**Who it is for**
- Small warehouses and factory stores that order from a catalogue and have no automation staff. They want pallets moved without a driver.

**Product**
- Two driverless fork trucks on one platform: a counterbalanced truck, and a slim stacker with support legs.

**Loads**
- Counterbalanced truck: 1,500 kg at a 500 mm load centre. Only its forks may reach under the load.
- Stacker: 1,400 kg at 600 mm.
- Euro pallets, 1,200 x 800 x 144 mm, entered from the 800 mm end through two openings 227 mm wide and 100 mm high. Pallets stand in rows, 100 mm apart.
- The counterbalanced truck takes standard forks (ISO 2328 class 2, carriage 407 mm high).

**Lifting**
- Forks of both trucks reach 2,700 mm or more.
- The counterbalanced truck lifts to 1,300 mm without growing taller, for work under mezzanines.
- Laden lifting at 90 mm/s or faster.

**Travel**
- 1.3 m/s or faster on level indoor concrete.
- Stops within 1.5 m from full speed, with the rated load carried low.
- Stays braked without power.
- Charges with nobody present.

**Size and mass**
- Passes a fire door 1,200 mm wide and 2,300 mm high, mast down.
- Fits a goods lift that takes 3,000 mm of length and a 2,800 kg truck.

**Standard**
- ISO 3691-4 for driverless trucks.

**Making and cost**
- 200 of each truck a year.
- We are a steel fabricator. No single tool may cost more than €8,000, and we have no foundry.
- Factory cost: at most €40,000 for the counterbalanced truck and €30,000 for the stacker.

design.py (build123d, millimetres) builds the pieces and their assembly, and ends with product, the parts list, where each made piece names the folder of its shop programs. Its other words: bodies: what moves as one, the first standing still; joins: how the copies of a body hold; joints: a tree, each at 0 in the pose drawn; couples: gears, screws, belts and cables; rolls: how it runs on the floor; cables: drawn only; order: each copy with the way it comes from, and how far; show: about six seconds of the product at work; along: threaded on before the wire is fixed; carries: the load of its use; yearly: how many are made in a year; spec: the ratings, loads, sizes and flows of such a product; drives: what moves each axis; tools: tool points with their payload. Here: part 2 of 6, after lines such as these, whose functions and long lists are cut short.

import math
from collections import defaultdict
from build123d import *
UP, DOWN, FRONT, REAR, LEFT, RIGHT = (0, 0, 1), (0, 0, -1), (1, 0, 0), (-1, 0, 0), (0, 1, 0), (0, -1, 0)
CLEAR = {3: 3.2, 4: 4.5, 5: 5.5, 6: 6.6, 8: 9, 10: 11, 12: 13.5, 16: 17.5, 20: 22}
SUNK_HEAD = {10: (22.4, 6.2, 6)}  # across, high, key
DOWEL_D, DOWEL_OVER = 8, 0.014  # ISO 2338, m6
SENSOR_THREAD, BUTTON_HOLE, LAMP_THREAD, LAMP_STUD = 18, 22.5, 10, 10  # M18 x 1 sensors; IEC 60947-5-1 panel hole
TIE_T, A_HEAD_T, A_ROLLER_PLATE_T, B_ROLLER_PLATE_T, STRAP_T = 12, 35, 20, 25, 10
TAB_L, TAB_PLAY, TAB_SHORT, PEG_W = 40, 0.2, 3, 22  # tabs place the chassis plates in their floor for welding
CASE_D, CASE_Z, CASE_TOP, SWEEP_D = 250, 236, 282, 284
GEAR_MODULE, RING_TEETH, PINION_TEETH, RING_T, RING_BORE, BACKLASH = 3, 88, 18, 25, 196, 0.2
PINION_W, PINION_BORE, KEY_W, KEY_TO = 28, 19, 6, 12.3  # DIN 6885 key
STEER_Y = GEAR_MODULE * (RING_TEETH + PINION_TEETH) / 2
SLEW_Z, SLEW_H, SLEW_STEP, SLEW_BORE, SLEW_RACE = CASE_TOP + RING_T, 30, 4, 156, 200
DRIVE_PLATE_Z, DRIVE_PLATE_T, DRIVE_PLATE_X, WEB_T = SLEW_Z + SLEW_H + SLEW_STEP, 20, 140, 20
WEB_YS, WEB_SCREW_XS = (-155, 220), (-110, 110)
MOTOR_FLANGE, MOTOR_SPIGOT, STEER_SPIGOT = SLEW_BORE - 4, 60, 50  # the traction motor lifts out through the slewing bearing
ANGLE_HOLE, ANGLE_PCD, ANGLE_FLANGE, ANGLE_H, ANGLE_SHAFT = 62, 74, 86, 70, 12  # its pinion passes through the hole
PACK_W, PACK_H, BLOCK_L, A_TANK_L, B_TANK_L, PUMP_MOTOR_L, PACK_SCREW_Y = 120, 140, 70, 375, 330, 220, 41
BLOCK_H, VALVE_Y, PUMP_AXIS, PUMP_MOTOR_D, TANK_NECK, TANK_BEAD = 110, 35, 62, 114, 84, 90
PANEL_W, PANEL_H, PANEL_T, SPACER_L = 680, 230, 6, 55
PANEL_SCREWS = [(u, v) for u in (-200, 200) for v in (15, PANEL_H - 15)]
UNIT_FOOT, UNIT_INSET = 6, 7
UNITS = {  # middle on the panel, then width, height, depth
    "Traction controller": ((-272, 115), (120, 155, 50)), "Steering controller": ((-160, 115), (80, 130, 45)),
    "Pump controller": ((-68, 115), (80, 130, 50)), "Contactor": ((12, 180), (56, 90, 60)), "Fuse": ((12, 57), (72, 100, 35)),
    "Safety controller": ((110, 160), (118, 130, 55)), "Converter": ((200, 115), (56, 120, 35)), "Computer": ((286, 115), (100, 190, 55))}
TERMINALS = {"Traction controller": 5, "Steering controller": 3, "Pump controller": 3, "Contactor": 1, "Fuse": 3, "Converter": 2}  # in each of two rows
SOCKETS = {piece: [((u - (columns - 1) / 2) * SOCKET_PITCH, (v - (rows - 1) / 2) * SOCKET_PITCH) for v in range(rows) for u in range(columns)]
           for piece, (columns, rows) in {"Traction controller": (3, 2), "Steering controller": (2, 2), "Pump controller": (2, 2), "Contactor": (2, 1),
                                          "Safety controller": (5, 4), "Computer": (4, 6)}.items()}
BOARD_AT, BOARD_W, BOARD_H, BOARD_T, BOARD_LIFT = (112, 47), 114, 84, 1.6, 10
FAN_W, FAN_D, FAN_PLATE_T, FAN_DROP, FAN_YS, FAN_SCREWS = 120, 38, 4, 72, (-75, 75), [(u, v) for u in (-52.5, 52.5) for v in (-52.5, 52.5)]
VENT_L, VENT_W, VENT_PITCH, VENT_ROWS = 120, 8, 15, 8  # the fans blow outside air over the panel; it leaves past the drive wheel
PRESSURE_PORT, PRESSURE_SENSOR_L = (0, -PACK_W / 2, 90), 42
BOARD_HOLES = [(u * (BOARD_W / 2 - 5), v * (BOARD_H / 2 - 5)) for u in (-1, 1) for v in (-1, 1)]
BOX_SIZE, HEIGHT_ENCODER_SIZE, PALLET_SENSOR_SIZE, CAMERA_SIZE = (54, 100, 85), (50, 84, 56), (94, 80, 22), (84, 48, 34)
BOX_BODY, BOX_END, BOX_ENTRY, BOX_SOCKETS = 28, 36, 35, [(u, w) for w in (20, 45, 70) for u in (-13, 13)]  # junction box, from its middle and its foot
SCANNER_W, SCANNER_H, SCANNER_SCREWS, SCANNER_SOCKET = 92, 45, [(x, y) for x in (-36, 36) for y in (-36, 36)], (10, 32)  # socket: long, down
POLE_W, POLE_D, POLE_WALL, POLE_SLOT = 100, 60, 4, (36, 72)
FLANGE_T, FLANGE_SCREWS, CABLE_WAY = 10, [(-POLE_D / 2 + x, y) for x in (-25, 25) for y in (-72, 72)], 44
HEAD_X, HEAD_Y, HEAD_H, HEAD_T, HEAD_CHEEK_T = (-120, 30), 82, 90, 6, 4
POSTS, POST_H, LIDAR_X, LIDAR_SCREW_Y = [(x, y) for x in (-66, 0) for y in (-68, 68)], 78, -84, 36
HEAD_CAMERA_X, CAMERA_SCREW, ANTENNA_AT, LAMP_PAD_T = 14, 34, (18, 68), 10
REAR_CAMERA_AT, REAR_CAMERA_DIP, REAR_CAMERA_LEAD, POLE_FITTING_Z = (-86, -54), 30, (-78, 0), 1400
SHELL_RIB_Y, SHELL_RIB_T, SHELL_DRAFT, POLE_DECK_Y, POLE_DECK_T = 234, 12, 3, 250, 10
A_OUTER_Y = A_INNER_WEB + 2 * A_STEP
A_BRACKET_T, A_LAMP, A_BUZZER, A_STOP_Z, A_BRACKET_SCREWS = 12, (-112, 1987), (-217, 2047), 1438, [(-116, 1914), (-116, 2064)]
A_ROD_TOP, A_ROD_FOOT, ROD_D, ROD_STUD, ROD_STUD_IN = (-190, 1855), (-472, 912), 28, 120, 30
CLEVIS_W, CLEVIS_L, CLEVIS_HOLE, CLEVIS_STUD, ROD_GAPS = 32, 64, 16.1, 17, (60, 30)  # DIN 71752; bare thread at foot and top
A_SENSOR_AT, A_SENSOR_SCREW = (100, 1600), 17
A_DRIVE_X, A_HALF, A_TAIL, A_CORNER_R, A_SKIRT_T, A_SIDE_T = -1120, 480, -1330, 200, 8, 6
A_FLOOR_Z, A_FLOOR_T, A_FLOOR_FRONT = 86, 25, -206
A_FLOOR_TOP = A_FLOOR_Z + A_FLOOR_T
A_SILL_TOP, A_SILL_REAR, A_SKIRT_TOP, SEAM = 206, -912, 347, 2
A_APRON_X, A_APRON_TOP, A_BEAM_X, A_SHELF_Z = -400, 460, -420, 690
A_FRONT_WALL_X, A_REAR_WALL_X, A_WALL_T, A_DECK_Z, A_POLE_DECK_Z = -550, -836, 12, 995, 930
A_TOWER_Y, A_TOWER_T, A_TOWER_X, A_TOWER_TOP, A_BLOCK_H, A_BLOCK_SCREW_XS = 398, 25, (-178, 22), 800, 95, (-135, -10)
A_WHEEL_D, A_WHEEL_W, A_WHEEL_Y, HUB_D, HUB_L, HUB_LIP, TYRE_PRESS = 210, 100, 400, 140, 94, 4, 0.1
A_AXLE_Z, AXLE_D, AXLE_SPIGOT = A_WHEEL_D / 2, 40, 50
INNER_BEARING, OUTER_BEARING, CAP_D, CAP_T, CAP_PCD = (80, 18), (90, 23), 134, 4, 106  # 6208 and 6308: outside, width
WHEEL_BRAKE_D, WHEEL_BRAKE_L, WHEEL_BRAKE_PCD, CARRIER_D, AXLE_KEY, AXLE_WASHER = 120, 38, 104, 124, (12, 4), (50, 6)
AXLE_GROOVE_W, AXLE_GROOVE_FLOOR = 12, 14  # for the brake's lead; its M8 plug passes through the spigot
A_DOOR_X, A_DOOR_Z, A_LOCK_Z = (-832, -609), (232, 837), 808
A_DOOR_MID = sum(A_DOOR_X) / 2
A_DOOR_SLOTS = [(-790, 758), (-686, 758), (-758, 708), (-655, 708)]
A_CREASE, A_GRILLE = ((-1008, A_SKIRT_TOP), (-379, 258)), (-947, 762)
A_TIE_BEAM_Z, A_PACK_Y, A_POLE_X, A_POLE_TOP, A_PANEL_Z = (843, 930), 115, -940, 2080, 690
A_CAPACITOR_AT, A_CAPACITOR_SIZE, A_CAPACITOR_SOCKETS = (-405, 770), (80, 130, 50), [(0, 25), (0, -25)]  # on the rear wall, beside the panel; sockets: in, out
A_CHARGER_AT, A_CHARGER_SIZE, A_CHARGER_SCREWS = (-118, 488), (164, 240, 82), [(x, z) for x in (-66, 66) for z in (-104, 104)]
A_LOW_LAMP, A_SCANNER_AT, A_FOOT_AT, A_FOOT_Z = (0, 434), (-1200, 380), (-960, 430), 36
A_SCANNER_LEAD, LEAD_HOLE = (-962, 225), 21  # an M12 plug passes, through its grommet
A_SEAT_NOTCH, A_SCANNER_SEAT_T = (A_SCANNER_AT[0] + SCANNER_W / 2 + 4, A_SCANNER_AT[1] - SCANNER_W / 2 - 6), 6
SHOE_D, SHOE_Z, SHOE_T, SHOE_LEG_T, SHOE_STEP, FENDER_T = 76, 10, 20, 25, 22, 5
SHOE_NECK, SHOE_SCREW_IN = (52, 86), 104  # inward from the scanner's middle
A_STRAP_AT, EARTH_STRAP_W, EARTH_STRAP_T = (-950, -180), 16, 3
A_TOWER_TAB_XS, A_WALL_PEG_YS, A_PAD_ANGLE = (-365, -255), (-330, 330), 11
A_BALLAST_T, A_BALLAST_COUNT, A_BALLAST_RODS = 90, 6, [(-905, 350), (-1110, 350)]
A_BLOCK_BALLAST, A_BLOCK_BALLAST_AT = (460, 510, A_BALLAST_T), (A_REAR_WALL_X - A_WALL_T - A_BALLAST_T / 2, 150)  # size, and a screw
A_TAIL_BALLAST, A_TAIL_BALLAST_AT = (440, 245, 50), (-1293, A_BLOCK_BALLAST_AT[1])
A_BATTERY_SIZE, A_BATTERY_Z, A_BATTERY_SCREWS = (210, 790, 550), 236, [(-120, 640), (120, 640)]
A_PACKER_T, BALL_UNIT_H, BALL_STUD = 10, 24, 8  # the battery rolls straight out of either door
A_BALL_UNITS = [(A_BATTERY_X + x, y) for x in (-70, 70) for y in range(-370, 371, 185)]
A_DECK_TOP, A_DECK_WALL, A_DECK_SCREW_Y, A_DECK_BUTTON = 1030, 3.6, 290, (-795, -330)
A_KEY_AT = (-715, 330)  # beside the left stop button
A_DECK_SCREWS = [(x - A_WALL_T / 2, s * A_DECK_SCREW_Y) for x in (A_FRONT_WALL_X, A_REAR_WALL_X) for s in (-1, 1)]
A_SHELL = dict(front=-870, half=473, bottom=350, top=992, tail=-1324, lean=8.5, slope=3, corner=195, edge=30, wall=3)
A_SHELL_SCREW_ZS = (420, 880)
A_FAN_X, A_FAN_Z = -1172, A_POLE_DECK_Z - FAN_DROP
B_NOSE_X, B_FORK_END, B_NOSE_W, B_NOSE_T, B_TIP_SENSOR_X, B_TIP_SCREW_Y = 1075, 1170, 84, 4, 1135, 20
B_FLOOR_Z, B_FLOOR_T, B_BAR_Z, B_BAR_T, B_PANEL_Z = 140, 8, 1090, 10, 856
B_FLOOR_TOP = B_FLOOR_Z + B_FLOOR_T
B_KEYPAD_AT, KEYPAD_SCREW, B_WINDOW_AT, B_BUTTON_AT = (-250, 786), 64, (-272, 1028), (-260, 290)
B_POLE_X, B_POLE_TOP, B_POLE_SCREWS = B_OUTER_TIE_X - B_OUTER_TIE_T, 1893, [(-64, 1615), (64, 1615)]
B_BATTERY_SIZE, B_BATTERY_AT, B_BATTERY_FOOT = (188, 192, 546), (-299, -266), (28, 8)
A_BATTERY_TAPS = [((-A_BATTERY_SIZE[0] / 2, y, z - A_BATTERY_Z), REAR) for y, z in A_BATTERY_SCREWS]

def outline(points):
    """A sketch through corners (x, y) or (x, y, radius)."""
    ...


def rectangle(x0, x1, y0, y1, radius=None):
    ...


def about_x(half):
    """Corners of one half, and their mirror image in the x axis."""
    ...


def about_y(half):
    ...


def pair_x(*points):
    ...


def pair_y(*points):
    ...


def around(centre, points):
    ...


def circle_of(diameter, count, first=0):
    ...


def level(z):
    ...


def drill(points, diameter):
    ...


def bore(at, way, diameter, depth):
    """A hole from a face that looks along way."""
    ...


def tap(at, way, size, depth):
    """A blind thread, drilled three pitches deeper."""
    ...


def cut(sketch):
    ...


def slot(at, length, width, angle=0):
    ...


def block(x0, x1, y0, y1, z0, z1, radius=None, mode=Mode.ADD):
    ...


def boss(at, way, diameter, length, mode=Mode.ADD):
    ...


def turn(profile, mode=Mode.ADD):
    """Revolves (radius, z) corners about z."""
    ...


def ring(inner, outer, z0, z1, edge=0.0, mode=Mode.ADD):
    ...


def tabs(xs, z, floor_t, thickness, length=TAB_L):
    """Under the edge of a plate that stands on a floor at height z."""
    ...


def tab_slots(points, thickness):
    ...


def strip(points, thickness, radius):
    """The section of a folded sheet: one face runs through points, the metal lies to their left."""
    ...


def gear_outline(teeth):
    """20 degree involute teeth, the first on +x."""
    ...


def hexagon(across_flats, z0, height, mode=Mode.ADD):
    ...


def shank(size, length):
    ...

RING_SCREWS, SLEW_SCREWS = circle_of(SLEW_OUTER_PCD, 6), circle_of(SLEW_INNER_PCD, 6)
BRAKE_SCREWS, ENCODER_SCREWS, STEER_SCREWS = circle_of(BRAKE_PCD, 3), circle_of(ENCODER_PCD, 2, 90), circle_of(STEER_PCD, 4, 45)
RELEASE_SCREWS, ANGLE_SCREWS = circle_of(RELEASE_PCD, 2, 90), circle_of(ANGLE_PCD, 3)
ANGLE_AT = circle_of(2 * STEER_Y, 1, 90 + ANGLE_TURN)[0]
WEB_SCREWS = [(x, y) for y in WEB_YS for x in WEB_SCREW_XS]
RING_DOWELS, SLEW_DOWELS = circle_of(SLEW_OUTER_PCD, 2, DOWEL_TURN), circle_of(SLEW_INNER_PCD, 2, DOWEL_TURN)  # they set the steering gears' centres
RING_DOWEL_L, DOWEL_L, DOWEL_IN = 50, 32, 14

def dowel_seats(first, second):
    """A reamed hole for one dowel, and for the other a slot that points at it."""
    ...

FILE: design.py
def make_drive_plate():
    with BuildPart() as p:
        extrude(rectangle(-DRIVE_PLATE_X, DRIVE_PLATE_X, WEB_YS[0] - 12, WEB_YS[1] + 12, 10), DRIVE_PLATE_T)
        drill([(0, 0)], SLEW_BORE)
        drill([(0, STEER_Y)], STEER_SPIGOT)
        dowel_seats(*SLEW_DOWELS)
        drill(SLEW_SCREWS, CLEAR[8])
        drill(around((0, STEER_Y), STEER_SCREWS), 6)
        drill([ANGLE_AT], ANGLE_HOLE)
        drill(around(ANGLE_AT, ANGLE_SCREWS), 5)
        drill(WEB_SCREWS, CLEAR[10])
    return p.part


def drive_web(floor_top, floor_t):
    with BuildPart() as p:
        extrude(rectangle(-DRIVE_PLATE_X, DRIVE_PLATE_X, floor_top, DRIVE_PLATE_Z), WEB_T)
        tabs(WEB_SCREW_XS, floor_top, floor_t, WEB_T)
        cut(rectangle(-80, 80, floor_top + 45, DRIVE_PLATE_Z - 55, 25))
        for x in WEB_SCREW_XS:
            tap((x, DRIVE_PLATE_Z, WEB_T / 2), LEFT, 10, 24)
    return p.part


def make_a_drive_web():
    return drive_web(A_FLOOR_TOP, A_FLOOR_T)


def make_b_drive_web():
    return drive_web(B_FLOOR_TOP, B_FLOOR_T)


def make_steering_motor():
    """Planetary head, servo motor and absolute encoder."""
    with BuildPart() as p:
        block(-46, 46, -46, 46, 0, 10, 6)
        ring(0, STEER_SPIGOT - 0.02, -8, 0)
        ring(0, 80, 10, 95, 1)
        block(-31, 31, -31, 31, 95, 205, 8)
        ring(0, 58, 205, 235, 3)
        bore((0, 0, -8), DOWN, 25.06, 50)
        ring(0, 40, 19.8, 30.2, mode=Mode.SUBTRACT)
        drill(STEER_SCREWS, CLEAR[6])
    return p.part


def make_steering_shaft():
    end = CASE_TOP - 1 - DRIVE_PLATE_Z - DRIVE_PLATE_T
    with BuildPart() as p:
        ring(0, 25, end + PINION_W, 40)
        ring(0, 38, 20, 30)
        ring(0, PINION_BORE - 0.02, end + 0.3, end + PINION_W)
        block(0, KEY_TO - 0.2, 0.02 - KEY_W / 2, KEY_W / 2 - 0.02, end + 3, end + PINION_W - 3)
        bore((0, 0, end), DOWN, 6, 18)
    return p.part


def make_steering_encoder():
    """Reads the ring gear through a pinion of its own, whatever the servo and its pinion do."""
    with BuildPart() as p:
        ring(0, ANGLE_HOLE - 0.3, -DRIVE_PLATE_T, 0, 1)
        ring(0, ANGLE_FLANGE, 0, UNIT_FOOT)
        ring(0, 58, UNIT_FOOT, ANGLE_H - 8)
        ring(0, 12, ANGLE_H - 8, ANGLE_H)
        bore((0, 0, -DRIVE_PLATE_T), DOWN, ANGLE_SHAFT + 0.06, DRIVE_PLATE_T + 32)
        ring(0, 22, 9.8, 20.2, mode=Mode.SUBTRACT)
        drill(ANGLE_SCREWS, CLEAR[5])
    return p.part


def make_encoder_pinion():
    low = CASE_TOP + 3 - DRIVE_PLATE_Z - DRIVE_PLATE_T
    with BuildPart() as p:
        extrude(level(low) * gear_outline(PINION_TEETH), RING_T - 6, dir=UP)
        ring(0, ANGLE_SHAFT, low, 30)
        ring(0, 20, 10, 20)
    return p.part


# ================================================================ power pack and electrics
def make_power_pack():
    """Valve block with gear pump, check, relief and proportional lowering valve; its motor lies to +x."""
    with BuildPart() as p:
        block(-BLOCK_L / 2, BLOCK_L / 2, -PACK_W / 2, PACK_W / 2, 0, BLOCK_H)
        for y, diameter in ((-VALVE_Y, 36), (VALVE_Y, 24)):
            boss((0, y, BLOCK_H), UP, diameter, PACK_H - BLOCK_H)
        boss((BLOCK_L / 2, 0, PUMP_AXIS), FRONT, PUMP_MOTOR_D, PUMP_MOTOR_L)
        chamfer(p.edges().sort_by(Axis.X)[-1], 6)
        boss((-BLOCK_L / 2, 0, PUMP_AXIS), REAR, TANK_NECK, 16)
        boss((-BLOCK_L / 2 - 8, 0, PUMP_AXIS), REAR, TANK_BEAD, 5)
        for y in (-PACK_SCREW_Y, PACK_SCREW_Y):
            bore((0, y, 0), DOWN, 10, 20)
        bore(PRESSURE_PORT, RIGHT, 14, 14)
    return p.part


def make_pressure_sensor():
    with BuildPart() as p:
        shank(14, 12)
        hexagon(19, 0, 8)
        ring(0, 19, 8, PRESSURE_SENSOR_L - 10)
        ring(0, 12, PRESSURE_SENSOR_L - 10, PRESSURE_SENSOR_L)
    return p.part


def make_oil_tank(length, upright=False):
    """Its filler and breather is at the top, whether it lies or stands."""
    end, half = -BLOCK_L / 2, PACK_W / 2
    with BuildPart() as p:
        block(end - length, end, -half, half, 1, PACK_H)
        fillet(p.edges().filter_by(Axis.X), 14)
        block(end - length + 3, end - 16, 4.5 - half, half - 4.5, 5.5, PACK_H - 4.5, mode=Mode.SUBTRACT)
        bore((end, 0, PUMP_AXIS), FRONT, TANK_NECK, 16)
        bore((end - 8, 0, PUMP_AXIS), FRONT, TANK_BEAD, 5)
        if upright:
            block(end - 46, end - 20, -half - 36, -half, 90, 116, 4)
            boss((end - 20, -half - 20, 103), FRONT, 30, 16)
        else:
            boss((end - 45, 0, PACK_H), UP, 36, 5)
    return p.part


def unit_screws(size):
    return pair_y((0, size[1] / 2 - UNIT_INSET))


def terminal_at(size, columns, column, row):
    return size[0] * ((column + 0.5) / columns - 0.5), row * (size[1] / 2 - 26)


def make_unit(size, terminals=0, sockets=()):
    """A bought box on a foot plate, with its terminal studs and keyed M12 sockets on top."""
    w, h, d = size
    studs = [terminal_at(size, terminals, column, row) for column in range(terminals) for row in (1, -1)] + list(sockets)
    with BuildPart() as p:
        block(-w / 2, w / 2, -h / 2, h / 2, 0, UNIT_FOOT, 3)
        block(-w / 2 + 1, w / 2 - 1, 2 * UNIT_INSET - h / 2, h / 2 - 2 * UNIT_INSET, UNIT_FOOT, d - 6 * bool(studs), 4)
        drill(unit_screws(size), CLEAR[5])
        for u, v in studs:
            boss((u, v, d - 6), UP, 12, 6)
    return p.part


def make_panel_unit(name):
    return make_unit(UNITS[name][1], TERMINALS.get(name, 0), SOCKETS.get(name, ()))


def make_junction_box():
    """The moving cables are gripped in the entry at its top; the sensors' plugs are below."""
    w, h, d = BOX_SIZE
    with BuildPart() as p:
        block(-w / 2, w / 2, -h / 2, h / 2, 0, UNIT_FOOT, 3)
        block(1 - w / 2, w / 2 - 1, -BOX_BODY, BOX_BODY, UNIT_FOOT, d, 4)
        block(-22, 22, BOX_BODY, BOX_END, BOX_ENTRY - 9, BOX_ENTRY + 9)
        for u, up in BOX_SOCKETS:
            boss((u, -BOX_BODY, up), RIGHT, 12, BOX_END - BOX_BODY)
        drill(unit_screws(BOX_SIZE), CLEAR[5])
    return p.part


def make_fan():
    """Frame and hub, with a finger guard on each face; its blades are left off"""
    half, wire = FAN_W / 2, 2
    with BuildPart() as p:
        block(-half, half, -half, half, 0, FAN_D, 6)
        ring(52, FAN_W - 5, 0, FAN_D, mode=Mode.SUBTRACT)
        for z in (0, FAN_D - wire):
            block(1 - half, half - 1, -3, 3, z, z + wire)
            block(-3, 3, 1 - half, half - 1, z, z + wire)
            for d in (68, 84, 100):
                ring(d - wire, d + wire, z, z + wire)
        drill(FAN_SCREWS, CLEAR[4])
    return p.part


def make_fan_plate():
    half = FAN_YS[1] + FAN_W / 2 + 10
    with BuildPart() as p:
        extrude(outline(about_y([(half, -FAN_W / 2 - 8, 8), (half, FAN_DROP)])), FAN_PLATE_T)
        for y in FAN_YS:
            drill([(y, 0)], FAN_W - 4)
            drill(around((y, 0), FAN_SCREWS), 4)
    return p.part


def make_grommet(length, width, plate):
    """Lines a hole or slot in a plate."""
    shape = lambda more: SlotOverall(length + more, width + more, mode=Mode.PRIVATE) if length > width else Circle((width + more) / 2,
        mode=Mode.PRIVATE)
    with BuildSketch() as groove:
        add(shape(0))
        add(shape(-4), mode=Mode.SUBTRACT)
    with BuildSketch() as lip:
        add(shape(1.8))
        add(shape(-4), mode=Mode.SUBTRACT)
    with BuildPart() as p:
        extrude(groove.sketch, plate, dir=UP)
        extrude(lip.sketch, 2, dir=DOWN)
        extrude(level(plate) * lip.sketch, 2, dir=UP)
    return p.part


def make_panel():
    with BuildPart() as p:
        extrude(rectangle(-PANEL_W / 2, PANEL_W / 2, 0, PANEL_H, 8), PANEL_T)
        drill(PANEL_SCREWS, CLEAR[6])
        for at, size in UNITS.values():
            drill(around(at, unit_screws(size)), 5)
        drill(around(BOARD_AT, BOARD_HOLES), 3)
    return p.part


def make_relay_board():
    with BuildPart() as p:
        extrude(rectangle(-BOARD_W / 2, BOARD_W / 2, -BOARD_H / 2, BOARD_H / 2), BOARD_T)
        drill(BOARD_HOLES, CLEAR[3])
    return p.part


def battery_case(width, depth, height):
    with BuildPart(mode=Mode.PRIVATE) as p:
        block(-width / 2, width / 2, -depth / 2, depth / 2, 0, height - 12, 8)
        block(-30, 30, -45, 45, height - 12, height, 6)  # socket
    return p.part


def pull_eye(at, way):
    place = Plane(at, x_dir=way, z_dir=UP).location
    extrude(place * outline(about_x([(0, 22), (32, 22, 16)])), 10, dir=UP)
    boss((place * Pos(14, 0, 0)).position, UP, 20, 10, Mode.SUBTRACT)


def make_a_battery():
    with BuildPart() as p:
        add(battery_case(*A_BATTERY_SIZE))
        for s in (1, -1):
            pull_eye((0, s * A_BATTERY_SIZE[1] / 2, 200), (0, s, 0))
        for at, way in A_BATTERY_TAPS:
            bore(at, way, 10, 20)
    return p.part


def make_b_battery():
    (w, d, _), (foot_l, foot_t) = B_BATTERY_SIZE, B_BATTERY_FOOT
    with BuildPart() as p:
        add(battery_case(*B_BATTERY_SIZE))
        block(-w / 2 - foot_l, 0, 20 - d / 2, d / 2 - 20, 0, foot_t, 6)
        drill(B_BATTERY_SCREWS, CLEAR[8])
        pull_eye((-w / 2, d / 2 - 32, 200), REAR)
    return p.part


# ================================================================ pole, head, sensors and lamps
def pole(length, slot_down, cable_down):
    with BuildPart() as p:
        block(-POLE_D, 0, -POLE_W / 2, POLE_W / 2, -length, 0, 2 * POLE_WALL)
        block(POLE_WALL - POLE_D, -POLE_WALL, POLE_WALL - POLE_W / 2, POLE_W / 2 - POLE_WALL, -length, 0, POLE_WALL, Mode.SUBTRACT)
        with BuildSketch(Plane.YZ):
            with Locations((0, -slot_down)):
                SlotOverall(POLE_SLOT[1], POLE_SLOT[0], rotation=90)
        extrude(amount=-POLE_WALL, mode=Mode.SUBTRACT)
        bore((0, 0, -cable_down), FRONT, 17, POLE_WALL)
        bore((-POLE_D, 0, -POLE_LAMP_DOWN), REAR, LEAD_HOLE, POLE_WALL)
    return p.part


POLE_LAMP_DOWN, A_POLE_SLOT_DOWN, B_POLE_SLOT_DOWN, A_POLE_SIDE_HOLES = 158, 125, 66, [(-16, 680), (-44, 680), (-30, 920)]
A_POLE_L = A_POLE_TOP - A_POLE_DECK_Z - POLE_DECK_T - FLANGE_T
B_POLE_L = B_POLE_TOP - B_BAR_Z - B_BAR_T - POLE_DECK_T - FLANGE_T


def make_a_pole():
    with BuildPart() as p:
        add(pole(A_POLE_L, A_POLE_SLOT_DOWN, 1060))
        for x, down in A_POLE_SIDE_HOLES:
            bore((x, -POLE_W / 2, -down), RIGHT, 13, POLE_WALL)
        for up, diameter in ((0, LEAD_HOLE), (KEYPAD_SCREW, 6), (-KEYPAD_SCREW, 6)):  # for the keypad
            bore((-POLE_D, 0, POLE_FITTING_Z + up - A_POLE_TOP), REAR, diameter, POLE_WALL)
    return p.part


def make_b_pole():
    with BuildPart() as p:
        add(pole(B_POLE_L, B_POLE_SLOT_DOWN, 538))
        bore((-POLE_D, 0, POLE_FITTING_Z - B_POLE_TOP), REAR, LEAD_HOLE, POLE_WALL)  # for the sounder
    return p.part


def make_pole_ear():
    half = B_POLE_SCREWS[1][0] - POLE_W / 2
    with BuildPart() as p:
        extrude(rectangle(-half, half, -20, 20), TIE_T)
        drill([(0, 0)], 8)
    return p.part


def make_lamp_pad():
    with BuildPart() as p:
        extrude(rectangle(-20, 20, -17, 17, 4), LAMP_PAD_T)
        drill([(0, 0)], LAMP_THREAD)
    return p.part


def make_pole_flange():
    with BuildPart() as p:
        extrude(rectangle(-POLE_D - 14, 14, -88, 88, 10), FLANGE_T)
        drill([(-POLE_D / 2, 0)], CABLE_WAY)
        drill(FLANGE_SCREWS, CLEAR[8])
    return p.part


def make_head_base():
    with BuildPart() as p:
        extrude(rectangle(*HEAD_X, -HEAD_Y, HEAD_Y), HEAD_T)
        drill([(-POLE_D / 2, 0)], CABLE_WAY)
        drill(pair_y((HEAD_CAMERA_X, CAMERA_SCREW)), CLEAR[5])
        drill([ANTENNA_AT], 6)
        drill([REAR_CAMERA_LEAD], LEAD_HOLE)
    return p.part


def make_camera_seat():
    """Lies aslant between the head's cheeks, for the camera that looks over the tail."""
    with BuildPart() as p:
        extrude(rectangle(-CAMERA_SIZE[2] / 2, CAMERA_SIZE[2] / 2, -HEAD_Y, HEAD_Y), HEAD_T)
        drill(pair_y((0, CAMERA_SCREW)), CLEAR[5])
    return p.part


def make_head_cheek():
    rear, front = HEAD_X
    with BuildPart() as p:
        extrude(outline([(front, -4), (front, HEAD_H), (rear + 20, HEAD_H), (rear, HEAD_H - 10), (rear, -4), (rear + 10, -4), (rear + 10, -48),
                         (-75, -78, 6), (-34, -42), (-34, -4)]), HEAD_CHEEK_T)
        cut(rectangle(-102, -68, 50, 74, 4))
    return p.part


def make_head_lid():
    with BuildPart() as p:
        extrude(rectangle(*HEAD_X, -HEAD_Y, HEAD_Y), HEAD_T)
        drill(POSTS + pair_y((LIDAR_X, LIDAR_SCREW_Y)), 5)
        drill([(LIDAR_X, 0)], 21)
    return p.part


def make_head_guard():
    with BuildPart() as p:
        extrude(rectangle(HEAD_X[0] - 4, 14, -HEAD_Y, HEAD_Y, 14), 4)
        drill(POSTS, CLEAR[5])
    return p.part


def make_lidar():
    with BuildPart() as p:
        block(-28, 28, -LIDAR_SCREW_Y - 7, LIDAR_SCREW_Y + 7, 0, UNIT_FOOT, 8)
        turn([(0, UNIT_FOOT), (29, UNIT_FOOT), (29, 30), (26, 30), (24, 62), (29, 62), (29, 68, 3), (0, 68)])
        drill(pair_y((0, LIDAR_SCREW_Y)), CLEAR[5])
    return p.part


def make_camera():
    """Looks along +x."""
    w, h, d = CAMERA_SIZE
    with BuildPart() as p:
        block(-d / 2, d / 2, -w / 2, w / 2, 0, h, 5)
        for y in (-20, 0, 20):
            bore((d / 2, y, h / 2), FRONT, 14, 2)
        for y in (CAMERA_SCREW, -CAMERA_SCREW):
            bore((0, y, 0), DOWN, 5, 10)
    return p.part


def make_pallet_camera():
    """Looks along -z, through the plate that carries it."""
    with BuildPart() as p:
        block(-62, 62, -26, 26, 0, 30, 6)
        for x in (-26, 0, 26):
            bore((x, 0, 0), DOWN, 16, 2)
        drill(pair_x((54, 0)), CLEAR[5])
    return p.part


def make_pallet_sensor():
    w, h, d = PALLET_SENSOR_SIZE
    with BuildPart() as p:
        block(-w / 2, w / 2, -h / 2, h / 2, 0, d, 5)
        block(-30, 30, 16, 32, d - 2, d, 3, Mode.SUBTRACT)
        drill(pair_x((A_SENSOR_SCREW, 0)), CLEAR[6])
    return p.part


def make_antenna():
    with BuildPart() as p:
        turn([(0, 0), (6, 0), (6, 45), (4, 50), (3, 85, 2), (0, 85)])
        shank(6, 6)
    return p.part


def make_scanner():
    """Hangs under z = 0, with its window lowest."""
    half = SCANNER_W / 2
    with BuildPart() as p:
        block(-half, half, -half, half, -SCANNER_H, 0, 10)
        turn([(0, -SCANNER_H), (28, -SCANNER_H), (21, -68), (23, -68), (23, -73), (0, -73)])
        boss((half, 0, -SCANNER_SOCKET[1]), FRONT, 12, SCANNER_SOCKET[0])
        drill(SCANNER_SCREWS, CLEAR[5])
    return p.part


def make_spot_lamp():
    """Stands on a hollow stud, and shines along +x."""
    with BuildPart() as p:
        revolve(Pos(0, 0, 50) * outline([(-30, 0), (-30, 24, 14), (0, 31), (26, 31), (26, 27), (23, 27), (23, 0)]), Axis((0, 0, 50), FRONT))
        boss((0, 0, 0), UP, 18, 24)
        shank(LAMP_THREAD, LAMP_STUD)
    return p.part


def make_buzzer():
    with BuildPart() as p:
        turn([(0, 0), (23, 0), (23, 38, 5), (0, 38)])
        shank(LAMP_THREAD, LAMP_STUD)
    return p.part


def make_barrel_sensor(length):
    with BuildPart() as p:
        shank(SENSOR_THREAD, length)
        ring(0, 24, 0, 2, 0.5)
        bore((0, 0, 2), UP, 14, 2)
    return p.part


def make_tip_scanner():
    with BuildPart() as p:
        block(-24, 24, -27, 27, -24, 0, 4)
        boss((6, 0, -24), DOWN, 28, 20)
        drill(pair_y((-14, B_TIP_SCREW_Y)), CLEAR[5])
    return p.part


def make_stop_button():
    with BuildPart() as p:
        turn([(0, 0), (15, 0), (15, 16), (27, 20), (27, 33, 7), (0, 35)])
        shank(22, 16)
        boss((0, 0, -16), DOWN, 20, 22)
    return p.part


def make_key_switch():
    with BuildPart() as p:
        turn([(0, 0), (15, 0), (15, 6), (11, 9, 1), (0, 9)])
        block(-4, 4, -1, 1, 3, 9, mode=Mode.SUBTRACT)
        shank(22, 16)
        boss((0, 0, -16), DOWN, 20, 22)
    return p.part


def make_button_nut():
    with BuildPart() as p:
        ring(22, 30, 0, 7, 0.5)
    return p.part


STOP_BOX, STOP_BOX_SCREWS, STOP_PAD_T = (60, 58, 96), [(-22, -21), (22, 21)], 8


def make_stop_box():
    w, h, d = STOP_BOX
    with BuildPart() as p:
        block(-w / 2, w / 2, -h / 2, h / 2, 0, d, 6)
        drill(STOP_BOX_SCREWS, CLEAR[5])
        for x, y in STOP_BOX_SCREWS:
            bore((x, y, d), UP, 10, d - 44)
    return p.part


def make_stop_box_collar():
    with BuildPart() as p:
        turn([(0, 0), (24, 0), (26, 14), (22, 14), (20, 6), (0, 6)])
    return p.part


def make_stop_box_button():
    with BuildPart() as p:
        turn([(0, 6), (12, 6), (12, 18), (19, 20), (19, 34, 6), (0, 36)])
    return p.part


def make_keypad():
    with BuildPart() as p:
        block(-22, 22, -KEYPAD_SCREW - 12, KEYPAD_SCREW + 12, 0, 4, 10)
        for y in (-28, 0, 28):
            boss((0, y, 4), UP, 18, 3)
        drill(pair_y((0, KEYPAD_SCREW)), CLEAR[6])
    return p.part


def make_flat_lamp(width, height):
    with BuildPart() as p:
        block(-width / 2, width / 2, -height / 2, height / 2, 0, 3, 3)
    return p.part


# ================================================================ white shells
def shell_rear(shell, inset=0.0):
    """The leaning rear face: z looks out, x to the right, y up along it."""
    lean = math.radians(shell["lean"])
    return Plane((shell["tail"], 0, shell["bottom"]), x_dir=RIGHT, z_dir=(-math.cos(lean), 0, math.sin(lean))).offset(-inset)


def shell_top(shell, inset=0.0):
    slope = math.radians(shell["slope"])
    return Plane((shell["front"], 0, shell["top"]), z_dir=(-math.sin(slope), 0, math.cos(slope))).offset(-inset)


def shell_side(shell, hand, inset=0.0):
    draft = math.radians(SHELL_DRAFT)
    return Plane((shell["front"], hand * shell["half"], 0), z_dir=(-math.sin(draft), hand * math.cos(draft), 0)).offset(-inset)


def on_plane(plane, x=None, y=None, z=None):
    """The point of a plane that has the two coordinates given."""
    point, way = Vector(x or 0, y or 0, z or 0), Vector(x is None, y is None, z is None)
    return point + way * ((plane.origin - point).dot(plane.z_dir) / way.dot(plane.z_dir))


def shell_body(shell, inset):
    """The solid behind a shell's outer (inset 0) or inner face; it runs on past the front and bottom edges."""
    with BuildPart(mode=Mode.PRIVATE) as p:
        block(shell["tail"] - 100, shell["front"] + 40, -600, 600, shell["bottom"] - 40, shell["top"] + 50)
        for plane in (shell_rear(shell, inset), shell_side(shell, 1, inset), shell_side(shell, -1, inset), shell_top(shell, inset)):
            split(bisect_by=plane, keep=Keep.BOTTOM)
        fillet([e for e in p.edges() if e.center().X < shell["front"] and abs(e.tangent_at().Z) > 0.9], shell["corner"] - inset)
        top = p.faces().sort_by(Axis.Z)[-1]
        fillet([e for e in top.edges() if e.center().X < shell["front"] + 39], shell["edge"] - inset)
    return p.part


def shell_screws(shell, heights):
    return [on_plane(shell_rear(shell), y=s * (SHELL_RIB_Y + SHELL_RIB_T / 2), z=z) for z in heights for s in (1, -1)]


def shell_notch(pole_x):
    """Rear end and half width of the gap for the pole, and its corner radius."""
    return pole_x - POLE_D - 4, POLE_W / 2 + 4, 6


def shell_vents(fan_z):
    """The middles, in y and z, of the slots behind the fans."""
    return [(y, fan_z + (row - (VENT_ROWS - 1) / 2) * VENT_PITCH) for y in FAN_YS for row in range(VENT_ROWS)]


def white_shell(shell, pole_x, screw_heights, fan_z, holes=()):
    rear, half, radius = shell_notch(pole_x)
    with BuildPart() as p:
        add(shell_body(shell, 0))
        add(shell_body(shell, shell["wall"]), mode=Mode.SUBTRACT)
        block(shell["tail"] - 50, shell["front"], -600, 600, shell["bottom"], shell["top"] + 50, mode=Mode.INTERSECT)
        block(rear, shell["front"] + 20, -half, half, shell["top"] - 60, shell["top"] + 10, radius, Mode.SUBTRACT)
        for at in shell_screws(shell, screw_heights):
            bore(at + shell_rear(shell).z_dir, shell_rear(shell).z_dir, CLEAR[6], 8)
        for at, way, diameter in holes:
            bore(at + way, way, diameter, 8)
        with BuildSketch(Plane.YZ.offset(shell["tail"])):
            with Locations(*shell_vents(fan_z)):
                SlotOverall(VENT_L, VENT_W)
        extrude(amount=shell["front"] - shell["tail"], mode=Mode.SUBTRACT)
    return p.part


def shell_rib(shell, screw_heights, foot, top, depth):
    """Follows the shell's inner face."""
    inner = shell_rear(shell, shell["wall"])
    low, high = on_plane(inner, y=0, z=shell["bottom"] + 10), on_plane(inner, y=0, z=top)
    with BuildPart() as p:
        extrude(outline(foot + [(low.X, low.Z), (high.X, top), (high.X + depth, top), (foot[0][0], low.Z)]), SHELL_RIB_T)
        for at in shell_screws(shell, screw_heights)[::2]:
            at -= inner.z_dir * shell["wall"]
            tap((at.X, at.Z, SHELL_RIB_T / 2), (inner.z_dir.X, inner.z_dir.Z, 0), 6, 16)
        tap((high.X + depth / 2, top, SHELL_RIB_T / 2), LEFT, 6, 18)
    return p.part


def rib_screw(shell, top, depth):
    return on_plane(shell_rear(shell, shell["wall"]), y=0, z=top).X + depth / 2, SHELL_RIB_Y + SHELL_RIB_T / 2


def pole_deck(front, rear, pole_x, screws):
    with BuildPart() as p:
        extrude(rectangle(rear, front, -POLE_DECK_Y, POLE_DECK_Y, 4), POLE_DECK_T)
        drill([(pole_x - POLE_D / 2, 0)], CABLE_WAY)
        drill(around((pole_x, 0), FLANGE_SCREWS), 8)
        drill(screws, CLEAR[6])
    return p.part


# ================================================================ truck A: chassis
A_INSIDE = A_HALF - A_SKIRT_T
A_WALL_Y = A_HALF - A_SIDE_T
A_RIB_DEPTH, B_RIB_DEPTH = 44, 32
A_POLE_DECK_SCREWS = pair_y((A_REAR_WALL_X - A_WALL_T / 2, 200), rib_screw(A_SHELL, A_POLE_DECK_Z, A_RIB_DEPTH))
A_ROD_Y = A_OUTER_Y + A_BRACKET_T / 2

A_PACK_X = (A_FRONT_WALL_X + A_BEAM_X - A_SIDE_T) / 2
A_SHOE_SCREWS = pair_y(*around(A_SCANNER_AT, pair_x((SHOE_LEG_T / 2, -SHOE_SCREW_IN))))


def a_floor_outline():
    return outline(about_x([(A_FLOOR_FRONT, A_INSIDE), (A_TAIL + A_SKIRT_T, A_INSIDE, A_CORNER_R - A_SKIRT_T)]))


def make_a_floor():
    x, y = A_SEAT_NOTCH
    with BuildPart() as p:
        extrude(a_floor_outline(), A_FLOOR_T)
        for s in (1, -1):
            cut(rectangle(A_TAIL, x, s * y, s * A_HALF))
        drill([(A_DRIVE_X, 0)], SWEEP_D)
        drill(pair_y(*A_BALLAST_RODS), 20)
        drill(pair_y(A_BLOCK_BALLAST_AT, A_TAIL_BALLAST_AT), CLEAR[12])
        drill(pair_y(A_FOOT_AT), 16)
        drill(pair_y(A_SCANNER_LEAD), LEAD_HOLE)
        drill(A_SHOE_SCREWS, 10)
        drill([A_STRAP_AT], 6)
        tab_slots(pair_y(*[(x, A_TOWER_Y - A_TOWER_T / 2) for x in A_TOWER_TAB_XS]), A_TOWER_T)
        tab_slots(around((A_DRIVE_X, 0), WEB_SCREWS), WEB_T)
        drill([(x - A_WALL_T / 2, y) for x in (A_REAR_WALL_X, A_FRONT_WALL_X) for y in A_WALL_PEG_YS], round(math.hypot(PEG_W, A_WALL_T) + 2 * TAB_PLAY, 1))
    return p.part


def make_a_scanner_seat():
    x, y = A_SEAT_NOTCH
    with BuildPart() as p:
        extrude(a_floor_outline(), A_SCANNER_SEAT_T)
        block(A_TAIL, x, y, A_HALF, 0, A_SCANNER_SEAT_T, mode=Mode.INTERSECT)
        drill(around(A_SCANNER_AT, SCANNER_SCREWS), 5)
    return p.part


def make_scanner_shoe():
    """Lies under the scanner, and meets the ground first when the truck leans; its tail points along +x to its two legs."""
    half = SHOE_LEG_T + 7
    with BuildPart() as p:
        ring(0, SHOE_D, 0, SHOE_T)
        block(0, SHOE_NECK[1] + 7, -half, half, 0, SHOE_T, 4)
    return p.part


def make_shoe_leg():
    """Two stand side by side in the scanner's blind sector, and bear the whole tail."""
    foot, step, (near, far), end = SHOE_Z + SHOE_T, A_FLOOR_Z - SHOE_STEP, SHOE_NECK, SHOE_SCREW_IN + 14
    with BuildPart() as p:
        extrude(outline([(32, foot), (far, foot), (far, step, 6), (end, step), (end, A_FLOOR_Z), (near, A_FLOOR_Z), (near, 57, 8), (32, 45)]), SHOE_LEG_T)
        bore((SHOE_SCREW_IN, A_FLOOR_Z, SHOE_LEG_T / 2), LEFT, CLEAR[10], SHOE_STEP)
    return p.part


def make_earthing_strap():
    """Hangs from z = 0, and trails to the floor."""
    half, drop = EARTH_STRAP_W / 2, A_FLOOR_Z - 0.5
    with BuildPart() as p:
        extrude(Plane.XZ * strip([(12, 0), (-20, 0), (-24, 18 - drop), (-50, EARTH_STRAP_T - drop)], EARTH_STRAP_T, 4), half, both=True)
        bore((0, 0, 0), UP, CLEAR[6], EARTH_STRAP_T)
    return p.part


def make_shoe_fender():
    with BuildPart() as p:
        extrude(outline(about_x([(10, 50, 4), (84, 50, 45)])), FENDER_T)
        drill([(0, 0)], 56)
    return p.part


def make_a_skirt():
    (x, z), rear = A_CREASE[0], A_SILL_REAR - SEAM
    with BuildPart() as p:
        extrude(level(A_FLOOR_Z) * strip([(rear, A_HALF), (A_TAIL, A_HALF), (A_TAIL, -A_HALF), (rear, -A_HALF)], A_SKIRT_T, A_CORNER_R - A_SKIRT_T),
                A_SKIRT_TOP - A_FLOOR_Z, dir=UP)
        extrude(Plane.XZ * outline([(x - SEAM, z), (-950, A_SILL_TOP, 20), (rear + 10, A_SILL_TOP), (rear + 10, z)]), 600, both=True,
                mode=Mode.SUBTRACT)
    return p.part


def make_a_sill():
    with BuildPart() as p:
        extrude(rectangle(A_SILL_REAR, -60, A_FLOOR_Z, A_SILL_TOP), A_SKIRT_T)
        drill([(0, A_AXLE_Z)], A_WHEEL_D + 30)
    return p.part


def make_a_sill_top():
    with BuildPart() as p:
        extrude(rectangle(A_APRON_X, -80, A_TOWER_Y, A_INSIDE), A_SKIRT_T)
    return p.part


def make_a_fender():
    with BuildPart() as p:
        extrude(outline([(-62, A_TOWER_Y), (40, A_TOWER_Y), (40, 470, 15), (-62, 470, 15)]), A_SKIRT_T)
    return p.part


def make_a_corner_pad():
    with BuildPart() as p:
        extrude(rectangle(-22, 22, 93, 195, 4), A_SKIRT_T)
    return p.part


def make_a_tower():
    rear, front = A_TOWER_X
    with BuildPart() as p:
        extrude(outline([(A_APRON_X, A_FLOOR_TOP), (A_FLOOR_FRONT, A_FLOOR_TOP), (A_FLOOR_FRONT, A_FLOOR_Z), (-80, A_FLOOR_Z), (-50, 58),
                         (52, 58, 20), (52, 372), (front, 420),
                         (front, A_TOWER_TOP), (rear, A_TOWER_TOP), (rear, 640), (-206, 610), (-206, A_SILL_TOP, 20), (A_APRON_X, A_SILL_TOP)]),
                A_TOWER_T)
        tabs(A_TOWER_TAB_XS, A_FLOOR_TOP, A_FLOOR_T, A_TOWER_T)
        drill([(0, A_AXLE_Z)], AXLE_SPIGOT + 0.4)
        drill(around(A_CHARGER_AT, A_CHARGER_SCREWS), 6)
        drill([A_LOW_LAMP], LAMP_THREAD)
        drill([A_CHARGER_AT], 30)
        for x in A_BLOCK_SCREW_XS:
            tap((x, A_TOWER_TOP, A_TOWER_T / 2), LEFT, 12, 30)
    return p.part


def make_a_tower_flange():
    with BuildPart() as p:
        extrude(rectangle(A_OUTER_Y + 4, A_TOWER_Y - A_TOWER_T, A_AXLE_Z + AXLE_SPIGOT, A_TOWER_TOP), TIE_T)
    return p.part


def make_a_apron():
    with BuildPart() as p:
        extrude(rectangle(-A_INSIDE, A_INSIDE, A_FLOOR_TOP, A_APRON_TOP), A_SKIRT_T)
    return p.part


def make_a_pump_beam():
    with BuildPart() as p:
        extrude(outline(about_y([(A_WALL_Y, 627), (A_WALL_Y, 720), (300, 720, 20), (270, A_SHELF_Z)])), A_SIDE_T)
    return p.part


def make_a_pump_shelf():
    with BuildPart() as p:
        extrude(rectangle(A_FRONT_WALL_X, A_BEAM_X - A_SIDE_T, -300, 400), A_SIDE_T)
        drill(around((A_PACK_X, A_PACK_Y), pair_x((PACK_SCREW_Y, 0))), CLEAR[10])
    return p.part


def a_wall(middle_top):
    """A bulkhead, with two ears that carry the deck."""
    ear, under = A_DECK_SCREW_Y, A_DECK_TOP - A_DECK_WALL
    with BuildPart(mode=Mode.PRIVATE) as p:
        extrude(outline(about_y([(A_INSIDE, A_FLOOR_TOP), (A_INSIDE, A_SILL_TOP + 1), (A_WALL_Y, A_SILL_TOP + 1), (A_WALL_Y, 975), (ear + 25, 975),
                                 (ear + 25, under), (ear - 25, under), (ear - 25, middle_top)])), A_WALL_T)
        tabs(A_WALL_PEG_YS, A_FLOOR_TOP, A_FLOOR_T, A_WALL_T, PEG_W)
        for y in (ear, -ear):
            tap((y, under, A_WALL_T / 2), LEFT, 6, 16)
    return p.part


A_WALL_HOLE, A_WALL_SLOT = (0, 885), (260, 50)  # cable way over the battery


def make_a_front_wall():
    with BuildPart() as p:
        add(a_wall(A_DECK_Z))
        for y in (A_ROD_Y, -A_ROD_Y):
            cut(rectangle(y - TIE_T / 2 - 0.2, y + TIE_T / 2 + 0.2, A_TIE_BEAM_Z[0], A_TIE_BEAM_Z[1] + 0.4))
        slot(A_WALL_HOLE, *A_WALL_SLOT)
    return p.part


def make_a_rear_wall():
    with BuildPart() as p:
        add(a_wall(A_POLE_DECK_Z))
        slot(A_WALL_HOLE, *A_WALL_SLOT)
        drill(around((0, A_PANEL_Z), PANEL_SCREWS), 6)
        drill(A_BATTERY_SCREWS, CLEAR[10])
        drill(around(A_CAPACITOR_AT, unit_screws(A_CAPACITOR_SIZE)), 5)
        for _, y in A_POLE_DECK_SCREWS[:2]:
            tap((y, A_POLE_DECK_Z, A_WALL_T / 2), LEFT, 6, 14)
    return p.part


def make_a_tie_beam():
    (low, high), (x, z) = A_TIE_BEAM_Z, A_ROD_FOOT
    with BuildPart() as p:
        extrude(outline([(A_REAR_WALL_X, low), (x + 5, low, 20), (x + 22, z - 20), (x + 22, high + 4, 18), (x - 22, high + 4), (x - 30, high),
                         (A_REAR_WALL_X, high)]), TIE_T)
        drill([A_ROD_FOOT], CLEVIS_HOLE)
    return p.part


def make_a_battery_tray():
    with BuildPart() as p:
        extrude(rectangle(A_REAR_WALL_X, A_FRONT_WALL_X - A_WALL_T, -420, 420), A_SKIRT_T)
        drill(A_BALL_UNITS, 8)
    return p.part


def make_ball_unit():
    with BuildPart() as p:
        ring(0, 30, 0, BALL_UNIT_H - 5, 1)
        with Locations((0, 0, BALL_UNIT_H - 9.5)):
            Sphere(9.5)
        shank(8, BALL_STUD)
    return p.part


def make_a_battery_packer():
    z = A_BATTERY_SCREWS[0][1]
    with BuildPart() as p:
        extrude(rectangle(-25, 25, A_BATTERY_Z + 30, z + 60, 5), A_PACKER_T)
        drill([(0, z)], CLEAR[10])
    return p.part


def crease(x, lift):
    (x0, z0), (x1, z1) = A_CREASE
    return x, z0 + (z1 - z0) * (x - x0) / (x1 - x0) + lift


def make_a_side_panel():
    (rear, front), top = A_DOOR_X, A_DOOR_Z[1]
    with BuildPart() as p:  # the crease is a seam
        extrude(outline([crease(A_CREASE[1][0], SEAM), (-452, 986, 35), (-584, 994), (-864, 982), (-900, 960), (-982, 946, 30),
                         (-1062, A_SKIRT_TOP + SEAM), crease(A_CREASE[0][0], SEAM),
                         crease(rear, SEAM), (rear, top, 8), (front, top, 8), crease(front, SEAM)]), A_SIDE_T)
        for k, length in enumerate((28, 52, 62, 52, 28)):  # sounder grille
            slot((A_GRILLE[0] + 14 * (k - 2), A_GRILLE[1]), length, 6, 105)
    return p.part


def make_a_lower_panel():
    (rear, front), low = A_DOOR_X, A_SILL_TOP + SEAM
    with BuildPart() as p:
        extrude(outline([(-375, low), crease(A_CREASE[1][0], 0), crease(front, 0), (front, A_DOOR_Z[0], 8), (rear, A_DOOR_Z[0], 8), crease(rear, 0),
                         crease(A_CREASE[0][0] + 1, 0), (-948, low, 19)]), A_SIDE_T)
    return p.part


def make_a_door():
    (rear, front), top = A_DOOR_X, A_DOOR_Z[1]
    with BuildPart() as p:
        extrude(outline([crease(rear + SEAM, SEAM), crease(front - SEAM, SEAM), (front - SEAM, top - SEAM, 6), (rear + SEAM, top - SEAM, 6)]), A_SIDE_T)
        for at in A_DOOR_SLOTS:
            slot(at, 46, 10)
        drill([(A_DOOR_MID, A_LOCK_Z)], CLEAR[8])
    return p.part


def make_a_door_foot():
    (rear, front), low = A_DOOR_X, A_DOOR_Z[0] + SEAM
    with BuildPart() as p:  # the crease runs on through the door, as a seam
        extrude(outline([(rear + SEAM, low, 6), (front - SEAM, low, 6), crease(front - SEAM, 0), crease(rear + SEAM, 0)]), A_SIDE_T)
    return p.part


def make_a_door_tongue():
    """Joins the door's foot to it, and hooks behind the sill of the doorway."""
    with BuildPart() as p:
        extrude(rectangle(A_DOOR_MID - 80, A_DOOR_MID + 80, A_DOOR_Z[0] - 12, A_DOOR_Z[0] + 140, 5), CAP_T)
    return p.part


def make_a_door_keep():
    """Bridges the doorway's top behind the panel, and takes the door's lock screw."""
    with BuildPart() as p:
        extrude(rectangle(A_DOOR_X[0] + 20, A_DOOR_X[1] + 20, A_LOCK_Z - 16, A_DOOR_Z[1] + 20, 4), A_SKIRT_T)
        drill([(A_DOOR_MID, A_LOCK_Z)], 8)
    return p.part


def make_a_shell_rib():
    inside = A_TAIL + A_SKIRT_T
    return shell_rib(A_SHELL, A_SHELL_SCREW_ZS, [(inside + 50, A_FLOOR_TOP), (inside + 3, A_FLOOR_TOP), (inside + 3, A_SKIRT_TOP)], A_POLE_DECK_Z,
                     A_RIB_DEPTH)


def make_a_pole_deck():
    return pole_deck(A_REAR_WALL_X + 4, A_POLE_DECK_SCREWS[2][0] - 12, A_POLE_X, A_POLE_DECK_SCREWS)


def make_a_ballast():
    with BuildPart() as p:
        extrude(outline([(-852, 250, 10), (-852, 452, 10), (-1130, 446), (-1200, 400), (-1230, 330), (-1230, 250, 10)]), A_BALLAST_T)
        drill(A_BALLAST_RODS + [A_FOOT_AT], 24)
    return p.part


def ballast_block(width, height, thickness):
    with BuildPart() as p:
        extrude(rectangle(-width / 2, width / 2, 0, height, 10), thickness)
        for s in (1, -1):
            tap((s * A_BLOCK_BALLAST_AT[1], 0, thickness / 2), RIGHT, 12, 24)
    return p.part


def make_a_ballast_block():
    return ballast_block(*A_BLOCK_BALLAST)


def make_a_tail_ballast():
    return ballast_block(*A_TAIL_BALLAST)


def make_a_shell():
    return white_shell(A_SHELL, A_POLE_X, A_SHELL_SCREW_ZS, A_FAN_Z)


def a_deck_body(inset):
    """The solid under the deck's outer (inset 0) or inner face; it runs on below the rim."""
    rim = [((-520, 0), (10, 0)), ((-895, 0), (-35, 0)), ((0, A_INSIDE), (0, 100)), ((0, -A_INSIDE), (0, -100))]  # where each side starts, and how far it leans in
    rise = A_DECK_TOP - A_DECK_Z
    with BuildPart(mode=Mode.PRIVATE) as p:
        block(-1000, -400, -600, 600, A_DECK_Z - 12, A_DECK_TOP - inset)
        for start, lean in rim:
            run = Vector(lean)
            split(bisect_by=Plane((*start, A_DECK_Z), z_dir=run.normalized() * rise + Vector(0, 0, run.length)).offset(-inset), keep=Keep.BOTTOM)
        fillet([e for e in p.edges() if e.center().Z > A_DECK_Z - 11], 12 - inset)
    return p.part


def make_a_deck():
    with BuildPart() as p:
        add(a_deck_body(0))
        add(a_deck_body(A_DECK_WALL), mode=Mode.SUBTRACT)
        split(bisect_by=Plane.XY.offset(A_DECK_Z))
        for x, y in A_DECK_SCREWS:
            bore((x, y, A_DECK_TOP), UP, CLEAR[6], 8)
        for x, y in pair_y(A_DECK_BUTTON) + [A_KEY_AT]:
            bore((x, y, A_DECK_TOP), UP, BUTTON_HOLE, 8)
    return p.part


def make_charger():
    w, h, d = A_CHARGER_SIZE
    with BuildPart() as p:
        block(-w / 2, w / 2, -h / 2, h / 2, 0, d, 4)
        bore((0, 0, d), UP, 36, 3)
        drill(A_CHARGER_SCREWS, CLEAR[6])
        for x, y in A_CHARGER_SCREWS:
            bore((x, y, d), UP, 14, 8)
    return p.part


# ================================================================ truck A: load wheels; z points outward from the tower's face
HUB_Z = A_WHEEL_Y - A_TOWER_Y + 2
WHEEL_BRAKE_Z, HUB_END = HUB_Z + INNER_BEARING[1] + HUB_LIP, HUB_Z + HUB_L
CARRIER_Z = WHEEL_BRAKE_Z + WHEEL_BRAKE_L
OUTER_BEARING_Z = CARRIER_Z + HUB_LIP
AXLE_WASHER_Z, AXLE_BACK = OUTER_BEARING_Z + OUTER_BEARING[1], -A_TOWER_T - 8
AXLE_END, AXLE_KEY_Z, BRAKE_LEAD_Z = AXLE_WASHER_Z - 0.5, WHEEL_BRAKE_Z + 2, WHEEL_BRAKE_Z + 12
CAP_SCREWS, WHEEL_BRAKE_DOWELS = circle_of(CAP_PCD, 3, 76), circle_of(WHEEL_BRAKE_PCD, 3, 90)


def stub_axle_blank():
    r, big = AXLE_D / 2 - 0.01, AXLE_SPIGOT / 2  # g6 seat
    with BuildPart(mode=Mode.PRIVATE) as p:
        turn([(0, AXLE_BACK), (big - 1, AXLE_BACK), (big, AXLE_BACK + 1), (big, HUB_Z), (r, HUB_Z), (r, AXLE_END - 1), (r - 1, AXLE_END), (0, AXLE_END)])
    return p.part


def make_stub_axle():
    """Keyway and lead groove lie level, where the axle is not bent. The brake's lead lies in the groove as the wheel slides on;
    the weld round the spigot leaves the groove open."""
    key_w, key_h = AXLE_KEY
    with BuildPart() as p:
        add(stub_axle_blank())
        tap((0, 0, AXLE_END), UP, 10, 22)
        block(-AXLE_SPIGOT, -AXLE_GROOVE_FLOOR, -AXLE_GROOVE_W / 2, AXLE_GROOVE_W / 2, AXLE_BACK, AXLE_END, mode=Mode.SUBTRACT)
        with BuildSketch(Plane.YZ.offset(AXLE_D / 2 - key_h)):
            with Locations((0, AXLE_END)):
                SlotOverall(2 * (AXLE_END - AXLE_KEY_Z), key_w, rotation=90)
        extrude(amount=key_h, mode=Mode.SUBTRACT)
    return p.part


def make_wheel_hub():
    r, big, seat, room = INNER_BEARING[0] / 2 - 0.01, HUB_D / 2, CARRIER_D / 2, WHEEL_BRAKE_D / 2 + 1  # N7 seat
    shoulder = WHEEL_BRAKE_Z - HUB_LIP
    with BuildPart() as p:
        turn([(r, HUB_Z + 1), (r + 1, HUB_Z), (big - 1, HUB_Z), (big, HUB_Z + 1), (big, HUB_END - 1), (big - 1, HUB_END), (seat + 1, HUB_END),
              (seat, HUB_END - 1), (seat, CARRIER_Z), (room, CARRIER_Z), (room, WHEEL_BRAKE_Z), (r - 5, WHEEL_BRAKE_Z), (r - 5, shoulder), (r, shoulder)])
        drill(WHEEL_BRAKE_DOWELS, DOWEL_D)
    return p.part


def make_bearing_carrier():
    """Closes the hub over its brake."""
    r, big = OUTER_BEARING[0] / 2 - 0.01, CARRIER_D / 2 + 0.03
    with BuildPart() as p:
        turn([(r - 5, CARRIER_Z), (big - 1, CARRIER_Z), (big, CARRIER_Z + 1), (big, HUB_END - 1), (big - 1, HUB_END), (r + 1, HUB_END),
              (r, HUB_END - 1), (r, OUTER_BEARING_Z), (r - 5, OUTER_BEARING_Z)])
        for x, y in CAP_SCREWS:
            tap((x, y, HUB_END), UP, 8, 16)
    return p.part


def make_wheel_brake():
    """Coil, armature and standing discs: it brakes only while it has current. It is keyed to the axle, and spaces the bearings;
    its lead leaves through its bore, opposite the key."""
    (key_w, key_h), r = AXLE_KEY, AXLE_D / 2
    with BuildPart() as p:
        ring(AXLE_D + 0.02, 52, WHEEL_BRAKE_Z - HUB_LIP, OUTER_BEARING_Z)
        ring(52, 92, WHEEL_BRAKE_Z + 1, CARRIER_Z - 1)
        ring(92, 98, CARRIER_Z - 16, CARRIER_Z - 6)
        block(r - key_h + 0.2, r + 1, 0.02 - key_w / 2, key_w / 2 - 0.02, AXLE_KEY_Z + key_w / 2, CARRIER_Z)
        boss((0, 0, BRAKE_LEAD_Z), REAR, AXLE_GROOVE_W, r + 10, Mode.SUBTRACT)
    return p.part


def make_wheel_brake_discs():
    """The turning discs in their ring, which the hub drives by three dowels."""
    with BuildPart() as p:
        ring(92.4, WHEEL_BRAKE_D, WHEEL_BRAKE_Z, CARRIER_Z - 0.5, 1)
        ring(0, 98.4, CARRIER_Z - 16.1, CARRIER_Z - 5.9, mode=Mode.SUBTRACT)
        for x, y in WHEEL_BRAKE_DOWELS:
            bore((x, y, WHEEL_BRAKE_Z), DOWN, DOWEL_D + 0.1, DOWEL_L / 2 + 1)
    return p.part


def make_axle_washer():
    (diameter, thick), head = AXLE_WASHER, SUNK_HEAD[10][0]
    with BuildPart() as p:
        turn([(CLEAR[10] / 2, 0), (diameter / 2, 0), (diameter / 2, thick), (head / 2, thick), (CLEAR[10] / 2, thick - (head - CLEAR[10]) / 2)])
    return p.part


def make_load_tyre():
    """A press-on band, drawn at its least interference"""
    z0, seat = A_WHEEL_Y - A_TOWER_Y, (HUB_D - TYRE_PRESS) / 2
    with BuildPart() as p:
        turn([(seat, z0), (A_WHEEL_D / 2, z0, 7), (A_WHEEL_D / 2, z0 + A_WHEEL_W, 7), (seat, z0 + A_WHEEL_W)])
    return p.part


def make_hub_cap():
    with BuildPart() as p:
        ring(0, CAP_D, 0, CAP_T)
        drill(CAP_SCREWS, CLEAR[8])
    return p.part


def make_bearing_ring(size, outer):
    (diameter, width), split_at = size, AXLE_D + 13
    with BuildPart() as p:
        ring(*((split_at + 0.05, diameter) if outer else (AXLE_D, split_at)), 0, width)
    return p.part
